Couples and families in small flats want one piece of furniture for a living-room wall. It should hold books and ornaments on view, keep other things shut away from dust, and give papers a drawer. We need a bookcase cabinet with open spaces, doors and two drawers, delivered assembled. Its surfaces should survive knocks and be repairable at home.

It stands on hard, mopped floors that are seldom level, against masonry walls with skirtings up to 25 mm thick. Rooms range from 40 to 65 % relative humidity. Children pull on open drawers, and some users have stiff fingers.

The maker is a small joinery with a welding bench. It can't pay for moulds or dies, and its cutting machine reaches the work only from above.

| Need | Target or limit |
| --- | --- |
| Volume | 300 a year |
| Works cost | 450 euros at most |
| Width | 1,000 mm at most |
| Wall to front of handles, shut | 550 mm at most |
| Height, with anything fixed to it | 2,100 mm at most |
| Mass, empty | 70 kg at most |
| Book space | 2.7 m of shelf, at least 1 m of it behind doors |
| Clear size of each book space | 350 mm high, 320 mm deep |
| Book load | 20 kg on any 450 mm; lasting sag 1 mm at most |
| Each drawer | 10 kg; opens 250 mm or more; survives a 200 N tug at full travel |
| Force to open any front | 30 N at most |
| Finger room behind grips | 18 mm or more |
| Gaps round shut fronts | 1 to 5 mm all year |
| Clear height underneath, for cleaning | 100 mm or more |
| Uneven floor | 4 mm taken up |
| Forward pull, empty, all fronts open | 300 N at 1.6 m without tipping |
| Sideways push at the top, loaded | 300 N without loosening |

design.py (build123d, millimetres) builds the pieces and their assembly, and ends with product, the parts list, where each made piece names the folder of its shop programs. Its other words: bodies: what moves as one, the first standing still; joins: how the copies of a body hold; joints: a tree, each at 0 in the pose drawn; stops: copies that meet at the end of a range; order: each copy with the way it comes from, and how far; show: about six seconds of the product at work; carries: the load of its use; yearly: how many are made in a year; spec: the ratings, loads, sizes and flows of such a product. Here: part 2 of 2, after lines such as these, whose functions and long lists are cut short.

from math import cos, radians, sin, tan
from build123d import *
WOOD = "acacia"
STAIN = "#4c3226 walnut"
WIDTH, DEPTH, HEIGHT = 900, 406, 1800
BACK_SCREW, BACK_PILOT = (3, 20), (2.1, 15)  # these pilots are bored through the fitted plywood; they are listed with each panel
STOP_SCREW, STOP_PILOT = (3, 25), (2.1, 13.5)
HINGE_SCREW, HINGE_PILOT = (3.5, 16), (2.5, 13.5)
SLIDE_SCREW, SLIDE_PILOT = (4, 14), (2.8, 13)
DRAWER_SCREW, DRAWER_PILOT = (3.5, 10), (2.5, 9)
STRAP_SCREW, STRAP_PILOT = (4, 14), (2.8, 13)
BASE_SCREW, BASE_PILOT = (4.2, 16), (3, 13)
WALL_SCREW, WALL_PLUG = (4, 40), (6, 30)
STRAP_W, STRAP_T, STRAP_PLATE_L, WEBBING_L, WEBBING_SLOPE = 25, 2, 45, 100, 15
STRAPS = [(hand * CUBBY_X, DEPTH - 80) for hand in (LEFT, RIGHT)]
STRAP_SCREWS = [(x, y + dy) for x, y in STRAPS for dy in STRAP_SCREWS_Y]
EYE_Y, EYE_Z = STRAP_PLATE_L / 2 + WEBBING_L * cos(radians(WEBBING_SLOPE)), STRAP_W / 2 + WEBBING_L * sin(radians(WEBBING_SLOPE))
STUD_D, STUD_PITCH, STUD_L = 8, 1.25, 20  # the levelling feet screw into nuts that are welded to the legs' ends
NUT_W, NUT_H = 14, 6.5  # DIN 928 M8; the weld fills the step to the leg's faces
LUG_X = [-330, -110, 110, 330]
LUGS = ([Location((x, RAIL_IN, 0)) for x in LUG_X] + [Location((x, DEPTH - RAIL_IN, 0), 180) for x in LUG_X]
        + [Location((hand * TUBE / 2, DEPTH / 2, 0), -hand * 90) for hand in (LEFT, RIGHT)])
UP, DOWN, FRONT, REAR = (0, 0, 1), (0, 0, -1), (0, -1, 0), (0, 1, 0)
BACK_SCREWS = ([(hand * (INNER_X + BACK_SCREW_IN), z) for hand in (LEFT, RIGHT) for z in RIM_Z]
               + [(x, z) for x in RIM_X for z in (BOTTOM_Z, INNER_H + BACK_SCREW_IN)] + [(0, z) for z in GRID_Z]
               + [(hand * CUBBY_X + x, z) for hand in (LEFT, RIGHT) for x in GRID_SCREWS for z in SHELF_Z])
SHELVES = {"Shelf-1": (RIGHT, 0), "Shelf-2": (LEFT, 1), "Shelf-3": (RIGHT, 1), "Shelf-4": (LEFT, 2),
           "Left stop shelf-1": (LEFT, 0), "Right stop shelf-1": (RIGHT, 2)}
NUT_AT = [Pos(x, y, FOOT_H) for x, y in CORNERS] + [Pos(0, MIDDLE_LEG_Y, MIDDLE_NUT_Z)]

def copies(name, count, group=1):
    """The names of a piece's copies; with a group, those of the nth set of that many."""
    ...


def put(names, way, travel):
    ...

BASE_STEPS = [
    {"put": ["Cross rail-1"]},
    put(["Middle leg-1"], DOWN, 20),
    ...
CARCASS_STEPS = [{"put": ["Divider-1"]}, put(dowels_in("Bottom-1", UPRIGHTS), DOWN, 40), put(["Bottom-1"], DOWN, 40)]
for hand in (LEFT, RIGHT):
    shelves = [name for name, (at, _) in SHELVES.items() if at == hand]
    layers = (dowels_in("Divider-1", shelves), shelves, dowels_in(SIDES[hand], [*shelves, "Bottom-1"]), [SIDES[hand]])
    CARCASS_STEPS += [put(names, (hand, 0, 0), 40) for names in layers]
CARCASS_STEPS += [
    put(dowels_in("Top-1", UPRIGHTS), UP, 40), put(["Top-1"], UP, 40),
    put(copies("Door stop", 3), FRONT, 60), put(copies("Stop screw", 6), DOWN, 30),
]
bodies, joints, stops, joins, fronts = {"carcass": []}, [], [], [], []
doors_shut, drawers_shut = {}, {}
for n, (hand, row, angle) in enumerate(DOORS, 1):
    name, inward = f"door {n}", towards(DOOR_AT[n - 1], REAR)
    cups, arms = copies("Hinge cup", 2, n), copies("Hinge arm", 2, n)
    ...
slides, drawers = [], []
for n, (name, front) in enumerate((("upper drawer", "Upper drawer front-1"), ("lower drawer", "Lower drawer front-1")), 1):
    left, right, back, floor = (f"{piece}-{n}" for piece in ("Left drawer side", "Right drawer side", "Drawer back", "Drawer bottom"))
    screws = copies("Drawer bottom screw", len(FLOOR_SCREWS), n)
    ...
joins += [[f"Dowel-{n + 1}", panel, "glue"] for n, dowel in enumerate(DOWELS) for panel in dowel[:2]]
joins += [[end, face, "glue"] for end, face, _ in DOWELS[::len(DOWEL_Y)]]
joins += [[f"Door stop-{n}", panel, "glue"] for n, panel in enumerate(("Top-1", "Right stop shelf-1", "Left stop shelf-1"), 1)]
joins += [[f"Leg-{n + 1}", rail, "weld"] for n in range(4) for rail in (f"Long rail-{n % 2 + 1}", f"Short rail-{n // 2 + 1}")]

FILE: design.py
joins += [["Cross rail-1", other, "weld"] for other in ("Long rail-1", "Long rail-2", "Middle leg-1")]
joins += [[lug, rail, "weld"] for lug, rail in zip(copies("Lug", len(LUGS)), sorted(copies("Long rail", 2) * len(LUG_X)) + 2 * ["Cross rail-1"])]
joins += [[nut, leg, "weld"] for nut, leg in zip(copies("Weld nut", len(NUT_AT)), copies("Leg", 4) + ["Middle leg-1"])]

TIMBER = ["Bottom", "Top", "Left side", "Right side", "Divider", "Shelf", "Left stop shelf", "Right stop shelf", "Door stop", "Door pull",
          "Upper drawer front", "Lower drawer front", "Drawer pull", "Left drawer side", "Right drawer side", "Drawer back"]
MADE = [(TIMBER, WOOD, STAIN), (["Back", "Door", "Drawer bottom"], "plywood", STAIN),
        (["Leg", "Middle leg", "Long rail", "Short rail", "Cross rail", "Lug"], "mild steel S235", "black paint")]  # the paint is a powder coat
SCREWS = {"Back screw": BACK_SCREW, "Stop screw": STOP_SCREW, "Plate screw": HINGE_SCREW, "Cup screw": HINGE_SCREW,
          "Slide screw": SLIDE_SCREW, "Drawer screw": DRAWER_SCREW, "Drawer bottom screw": BACK_SCREW,
          "Strap screw": STRAP_SCREW, "Wall screw": WALL_SCREW}
HINGE = {"bought": "sprung cup hinge with cranked arm for inset doors, 35 mm cup, opens 95 deg", "material": "mild steel", "finish": "nickel-plated steel"}
SLIDE = {"bought": "black telescopic ball slide of three rails, 45 x 300, with hold-in detent, 45 kg", "material": "zinc steel", "finish": "blackened steel"}
SWIVEL = "levelling foot M8 x 20, base 40, 200 kg"


def stud_thread(male, length):
    return [{"male": male, "d": STUD_D, "pitch": STUD_PITCH, "from": [0, 0, 0], "to": [0, 0, length]}]


product = {
    "name": "Bookcase cabinet",
    "yearly": 300,
    "pieces": {
        **{name: {"folder": name.lower().replace(" ", "_"), "material": material, "finish": finish} for names, material, finish in MADE for name in names},
        **{name: {"bought": "WOOD {}x{}".format(*size)} for name, size in SCREWS.items()},
        "Base screw": {"bought": "TAPPING {}x{}".format(*BASE_SCREW)},
        "Washer": {"bought": "large or penny washer M4, 16 x 1.2, zinc steel", "material": "mild steel", "finish": "zinc steel", "grams": 1.75},
        "Dowel": {"bought": "wood dowel 8 x 30, beech, fluted", "material": "beech", "finish": "beech", "grams": 1},
        "Weld nut": {"bought": "square weld nut DIN 928 M8, plain steel", "material": "mild steel", "finish": "black paint",
                     "grams": 7, "threads": stud_thread(False, NUT_H)},
        # Each foot screws out by up to 5 to suit the floor; the feet are drawn without joints
        "Foot": {"bought": "screw-in levelling glide M8 x 20, nylon-faced head 13 with flats for a 12 spanner, 100 kg", "material": "zinc steel",
                 "finish": "black plastic", "grams": 11, "threads": stud_thread(True, STUD_L)},
        "Middle foot stud": {"bought": SWIVEL, "material": "zinc steel", "finish": "zinc steel", "grams": 18.5, "threads": stud_thread(True, STUD_L)},
        "Middle foot base": {"bought": SWIVEL, "material": "PA6", "finish": "black plastic", "grams": 6.7},
        "Lock nut": {"bought": "ISO4035 M8"},
        "Wall strap": {"bought": "anti-tip strap 25 x 170, webbing between steel end plates, 1 kN", "material": "zinc steel", "finish": "zinc steel", "grams": 26},
        "Wall plug": {"bought": "nylon wall plug 6 x 30 for 4 to 5 mm screws", "material": "PA6", "finish": "grey plastic", "grams": 0.6},
        "Hinge arm": {**HINGE, "grams": 48},
        "Hinge cup": {**HINGE, "grams": 19},
        "Outer rail": {**SLIDE, "grams": 161},
        "Middle rail": {**SLIDE, "grams": 152},
        "Inner rail": {**SLIDE, "grams": 122},
    },
    "bodies": bodies,
    "joins": joins,
    "joints": joints,
    "stops": stops,
    "order": [
        {"group": "base", "steps": BASE_STEPS},
        *CARCASS_STEPS,  # carcass, drawers and doors are each glued up bare, then sanded, stained and lacquered before their fittings go on
        put(["Back-1"], REAR, 30), put(copies("Back screw", len(BACK_SCREWS)), REAR, 30),
        put(["@base"], DOWN, 30), put(copies("Washer", len(LUGS)), DOWN, 30), put(copies("Base screw", len(LUGS)), DOWN, 30),
        *slides, *drawers, *fronts,
        put(copies("Wall strap", len(STRAPS)), UP, 20), put(copies("Strap screw", len(STRAP_SCREWS)), UP, 20),
        put(copies("Wall plug", len(STRAPS)), REAR, 20), put(copies("Wall screw", len(STRAPS)), FRONT, 45),  # by the delivery crew, at the wall
    ],
    "show": [{"move": move, "seconds": 1.5} for move in (drawers_shut, doors_shut, dict.fromkeys(doors_shut, 0), dict.fromkeys(drawers_shut, 0))],
    # 20 kg in each of the seven cubbies without drawers, and 10 kg in each drawer
    "carries": [{"on": [*SHELVES, "Bottom-1"], "newtons": 7 * 200}, {"on": copies("Drawer bottom", 2), "newtons": 2 * 100}],

    "spec": {"size": [None, None, round(HEIGHT + EYE_Z + STRAP_W / 2)], "grams": 62000,
             "loads": [{"on": name, "newtons": 200, "way": FRONT} for name in copies("Drawer pull", 2)]},  # a drawer tugged against its stops
}
